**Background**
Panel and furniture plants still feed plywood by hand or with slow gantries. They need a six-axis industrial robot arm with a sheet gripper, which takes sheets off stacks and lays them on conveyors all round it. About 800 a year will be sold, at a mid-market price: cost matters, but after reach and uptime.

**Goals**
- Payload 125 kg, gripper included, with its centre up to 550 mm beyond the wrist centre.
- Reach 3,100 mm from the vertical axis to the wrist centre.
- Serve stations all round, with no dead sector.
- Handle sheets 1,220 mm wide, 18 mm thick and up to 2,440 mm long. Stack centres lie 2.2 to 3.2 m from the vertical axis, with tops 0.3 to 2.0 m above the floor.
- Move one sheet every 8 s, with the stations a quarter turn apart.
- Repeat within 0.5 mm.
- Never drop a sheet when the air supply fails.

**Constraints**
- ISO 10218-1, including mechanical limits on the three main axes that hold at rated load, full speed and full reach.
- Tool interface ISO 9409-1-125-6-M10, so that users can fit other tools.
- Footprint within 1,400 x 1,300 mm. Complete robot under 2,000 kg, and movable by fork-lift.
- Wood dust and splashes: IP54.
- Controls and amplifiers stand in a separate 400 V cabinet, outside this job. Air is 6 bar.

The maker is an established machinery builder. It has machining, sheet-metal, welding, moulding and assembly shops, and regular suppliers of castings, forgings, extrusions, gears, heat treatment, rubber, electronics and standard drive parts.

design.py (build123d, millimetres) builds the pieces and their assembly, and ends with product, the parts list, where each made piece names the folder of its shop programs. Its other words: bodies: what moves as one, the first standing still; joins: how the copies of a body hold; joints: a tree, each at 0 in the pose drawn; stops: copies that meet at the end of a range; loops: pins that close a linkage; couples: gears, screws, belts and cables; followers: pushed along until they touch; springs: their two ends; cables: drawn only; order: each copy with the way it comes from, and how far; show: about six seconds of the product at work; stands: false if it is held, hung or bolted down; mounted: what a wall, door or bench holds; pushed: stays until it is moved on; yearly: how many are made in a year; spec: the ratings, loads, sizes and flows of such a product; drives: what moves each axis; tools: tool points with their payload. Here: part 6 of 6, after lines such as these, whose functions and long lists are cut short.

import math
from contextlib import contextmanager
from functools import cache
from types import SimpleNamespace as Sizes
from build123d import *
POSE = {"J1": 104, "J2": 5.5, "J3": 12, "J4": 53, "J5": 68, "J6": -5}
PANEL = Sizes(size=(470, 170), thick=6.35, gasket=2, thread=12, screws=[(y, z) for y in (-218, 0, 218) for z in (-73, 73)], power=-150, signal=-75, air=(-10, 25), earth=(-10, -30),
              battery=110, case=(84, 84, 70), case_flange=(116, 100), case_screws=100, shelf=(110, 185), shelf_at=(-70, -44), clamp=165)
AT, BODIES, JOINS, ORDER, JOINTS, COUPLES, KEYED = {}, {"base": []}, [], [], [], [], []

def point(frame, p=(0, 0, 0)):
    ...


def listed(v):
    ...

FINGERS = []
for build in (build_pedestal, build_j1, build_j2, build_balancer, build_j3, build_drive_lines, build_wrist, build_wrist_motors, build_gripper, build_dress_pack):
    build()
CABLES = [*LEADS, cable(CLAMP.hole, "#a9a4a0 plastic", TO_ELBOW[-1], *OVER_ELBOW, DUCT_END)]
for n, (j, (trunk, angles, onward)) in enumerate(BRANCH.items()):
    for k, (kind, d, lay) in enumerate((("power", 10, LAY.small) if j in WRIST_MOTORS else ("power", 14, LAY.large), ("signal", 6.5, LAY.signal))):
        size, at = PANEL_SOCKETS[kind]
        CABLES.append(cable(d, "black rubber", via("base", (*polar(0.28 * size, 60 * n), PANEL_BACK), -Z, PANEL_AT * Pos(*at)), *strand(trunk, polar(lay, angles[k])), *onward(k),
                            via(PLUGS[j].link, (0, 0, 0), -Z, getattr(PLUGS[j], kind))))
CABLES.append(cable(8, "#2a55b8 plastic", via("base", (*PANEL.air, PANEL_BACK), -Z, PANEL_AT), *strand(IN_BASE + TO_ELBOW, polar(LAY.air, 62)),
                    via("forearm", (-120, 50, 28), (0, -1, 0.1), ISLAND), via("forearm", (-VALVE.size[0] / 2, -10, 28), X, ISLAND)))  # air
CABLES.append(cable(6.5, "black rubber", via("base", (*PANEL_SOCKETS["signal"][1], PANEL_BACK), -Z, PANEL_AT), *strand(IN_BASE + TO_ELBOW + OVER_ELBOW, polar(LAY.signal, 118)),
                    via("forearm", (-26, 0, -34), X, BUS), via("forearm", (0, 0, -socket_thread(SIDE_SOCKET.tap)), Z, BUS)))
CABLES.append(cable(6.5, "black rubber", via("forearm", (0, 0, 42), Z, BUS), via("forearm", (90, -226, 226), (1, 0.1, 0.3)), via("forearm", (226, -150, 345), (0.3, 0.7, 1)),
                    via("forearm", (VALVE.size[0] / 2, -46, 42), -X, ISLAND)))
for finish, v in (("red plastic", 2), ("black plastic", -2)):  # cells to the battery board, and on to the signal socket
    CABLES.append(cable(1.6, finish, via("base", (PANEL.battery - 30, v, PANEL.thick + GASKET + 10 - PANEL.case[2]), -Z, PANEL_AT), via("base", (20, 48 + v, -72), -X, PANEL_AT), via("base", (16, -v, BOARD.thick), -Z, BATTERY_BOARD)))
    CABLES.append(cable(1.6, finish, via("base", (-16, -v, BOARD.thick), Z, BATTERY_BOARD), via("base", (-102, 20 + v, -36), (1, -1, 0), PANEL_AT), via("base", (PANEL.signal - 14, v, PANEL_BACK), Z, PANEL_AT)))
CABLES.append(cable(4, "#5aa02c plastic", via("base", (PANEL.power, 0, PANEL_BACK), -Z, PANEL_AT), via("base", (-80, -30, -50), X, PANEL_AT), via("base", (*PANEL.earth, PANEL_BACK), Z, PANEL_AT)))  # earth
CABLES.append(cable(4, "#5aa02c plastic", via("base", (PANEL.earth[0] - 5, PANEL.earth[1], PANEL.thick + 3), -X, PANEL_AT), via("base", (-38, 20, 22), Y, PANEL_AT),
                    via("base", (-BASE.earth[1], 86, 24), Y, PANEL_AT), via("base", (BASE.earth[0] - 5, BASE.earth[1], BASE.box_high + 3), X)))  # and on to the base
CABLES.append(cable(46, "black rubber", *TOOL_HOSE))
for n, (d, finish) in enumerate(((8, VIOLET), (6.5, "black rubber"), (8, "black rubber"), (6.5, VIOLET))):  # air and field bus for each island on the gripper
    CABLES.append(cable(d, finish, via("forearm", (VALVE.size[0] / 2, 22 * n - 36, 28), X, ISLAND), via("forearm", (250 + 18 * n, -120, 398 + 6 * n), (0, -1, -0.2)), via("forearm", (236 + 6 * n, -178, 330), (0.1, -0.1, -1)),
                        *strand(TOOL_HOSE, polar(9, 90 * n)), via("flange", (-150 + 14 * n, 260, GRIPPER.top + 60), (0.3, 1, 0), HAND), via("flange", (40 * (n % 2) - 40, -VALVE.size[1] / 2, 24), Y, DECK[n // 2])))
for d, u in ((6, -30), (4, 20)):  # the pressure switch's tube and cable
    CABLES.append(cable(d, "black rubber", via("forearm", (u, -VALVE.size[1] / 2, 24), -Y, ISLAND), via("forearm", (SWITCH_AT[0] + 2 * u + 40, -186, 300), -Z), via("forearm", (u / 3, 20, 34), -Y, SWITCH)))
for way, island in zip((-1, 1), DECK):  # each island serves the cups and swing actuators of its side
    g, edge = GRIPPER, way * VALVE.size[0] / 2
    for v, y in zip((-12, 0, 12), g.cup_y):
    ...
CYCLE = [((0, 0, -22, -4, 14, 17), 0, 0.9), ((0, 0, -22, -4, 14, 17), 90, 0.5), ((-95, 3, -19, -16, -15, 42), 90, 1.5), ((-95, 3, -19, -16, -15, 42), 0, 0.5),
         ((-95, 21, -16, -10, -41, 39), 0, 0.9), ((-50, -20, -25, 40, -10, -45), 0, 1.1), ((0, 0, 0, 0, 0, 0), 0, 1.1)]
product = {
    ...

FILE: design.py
    # The controller stands in its own cabinet, and everything ends at the base's panel.
    # Power socket: six servo amplifier outputs, 400 V three-phase; J1 to J3 21 A (63 A peak) on 6 mm2 cores, J4 to J6 9 A (27 A peak) on 1.5 mm2.
    #   Each motor's power cable also carries its earth, which the socket's shell takes to the housing, its brake pair, 24 V 1 A from the amplifier's
    #   brake output, and the pair from the winding's thermistor to the amplifier's trip input.
    # Signal socket: 5 V 1 A for the six encoder boards, each with its own RS-422 cable to the amplifier; 24 V 2 A and the field bus for the three valve islands and the pressure switch.
    # Battery: four D cells, 6 V, through the battery board's fuse, diode and 3.3 V regulator to the encoders' turn counters, 0.1 mA while the cabinet is off.
    #   The cells are changed with the cabinet on.
    # Air: 6 bar from the panel's inlet to the elbow's valve island, and on through the tool hose to the cups and swing actuators.
    # The stop buttons are on the cabinet, the pendant and the fence: they open two contactors ahead of the amplifiers and drop the brake supply.
    #   Without power each amplifier's relay shorts its motor through resistors, which stop the axis together with the brake.
    "cables": CABLES,
    "order": ORDER,
    "show": [{"move": {**dict(zip(POSE, angles)), **{name: grip for name, _ in FINGERS}}, "seconds": seconds} for angles, grip, seconds in CYCLE],
    "stands": False,
    "mounted": ["Pedestal foot-1"],  # on eight M24 floor anchors, which belong to the building
    "spec": {"grams": 1_800_000, "volts": 400, "watts": 2500, "ip": 54,
             "mates": [["Tool flange-1", "PCD 125"]],
             "flows": [{"of": "air", "bar": 6, "bore": 5, **{end: listed(point(AT["Air inlet"][0], (0, 0, z))) for end, z in (("in", 14), ("out", 2 - PANEL.thread))}}]},
}
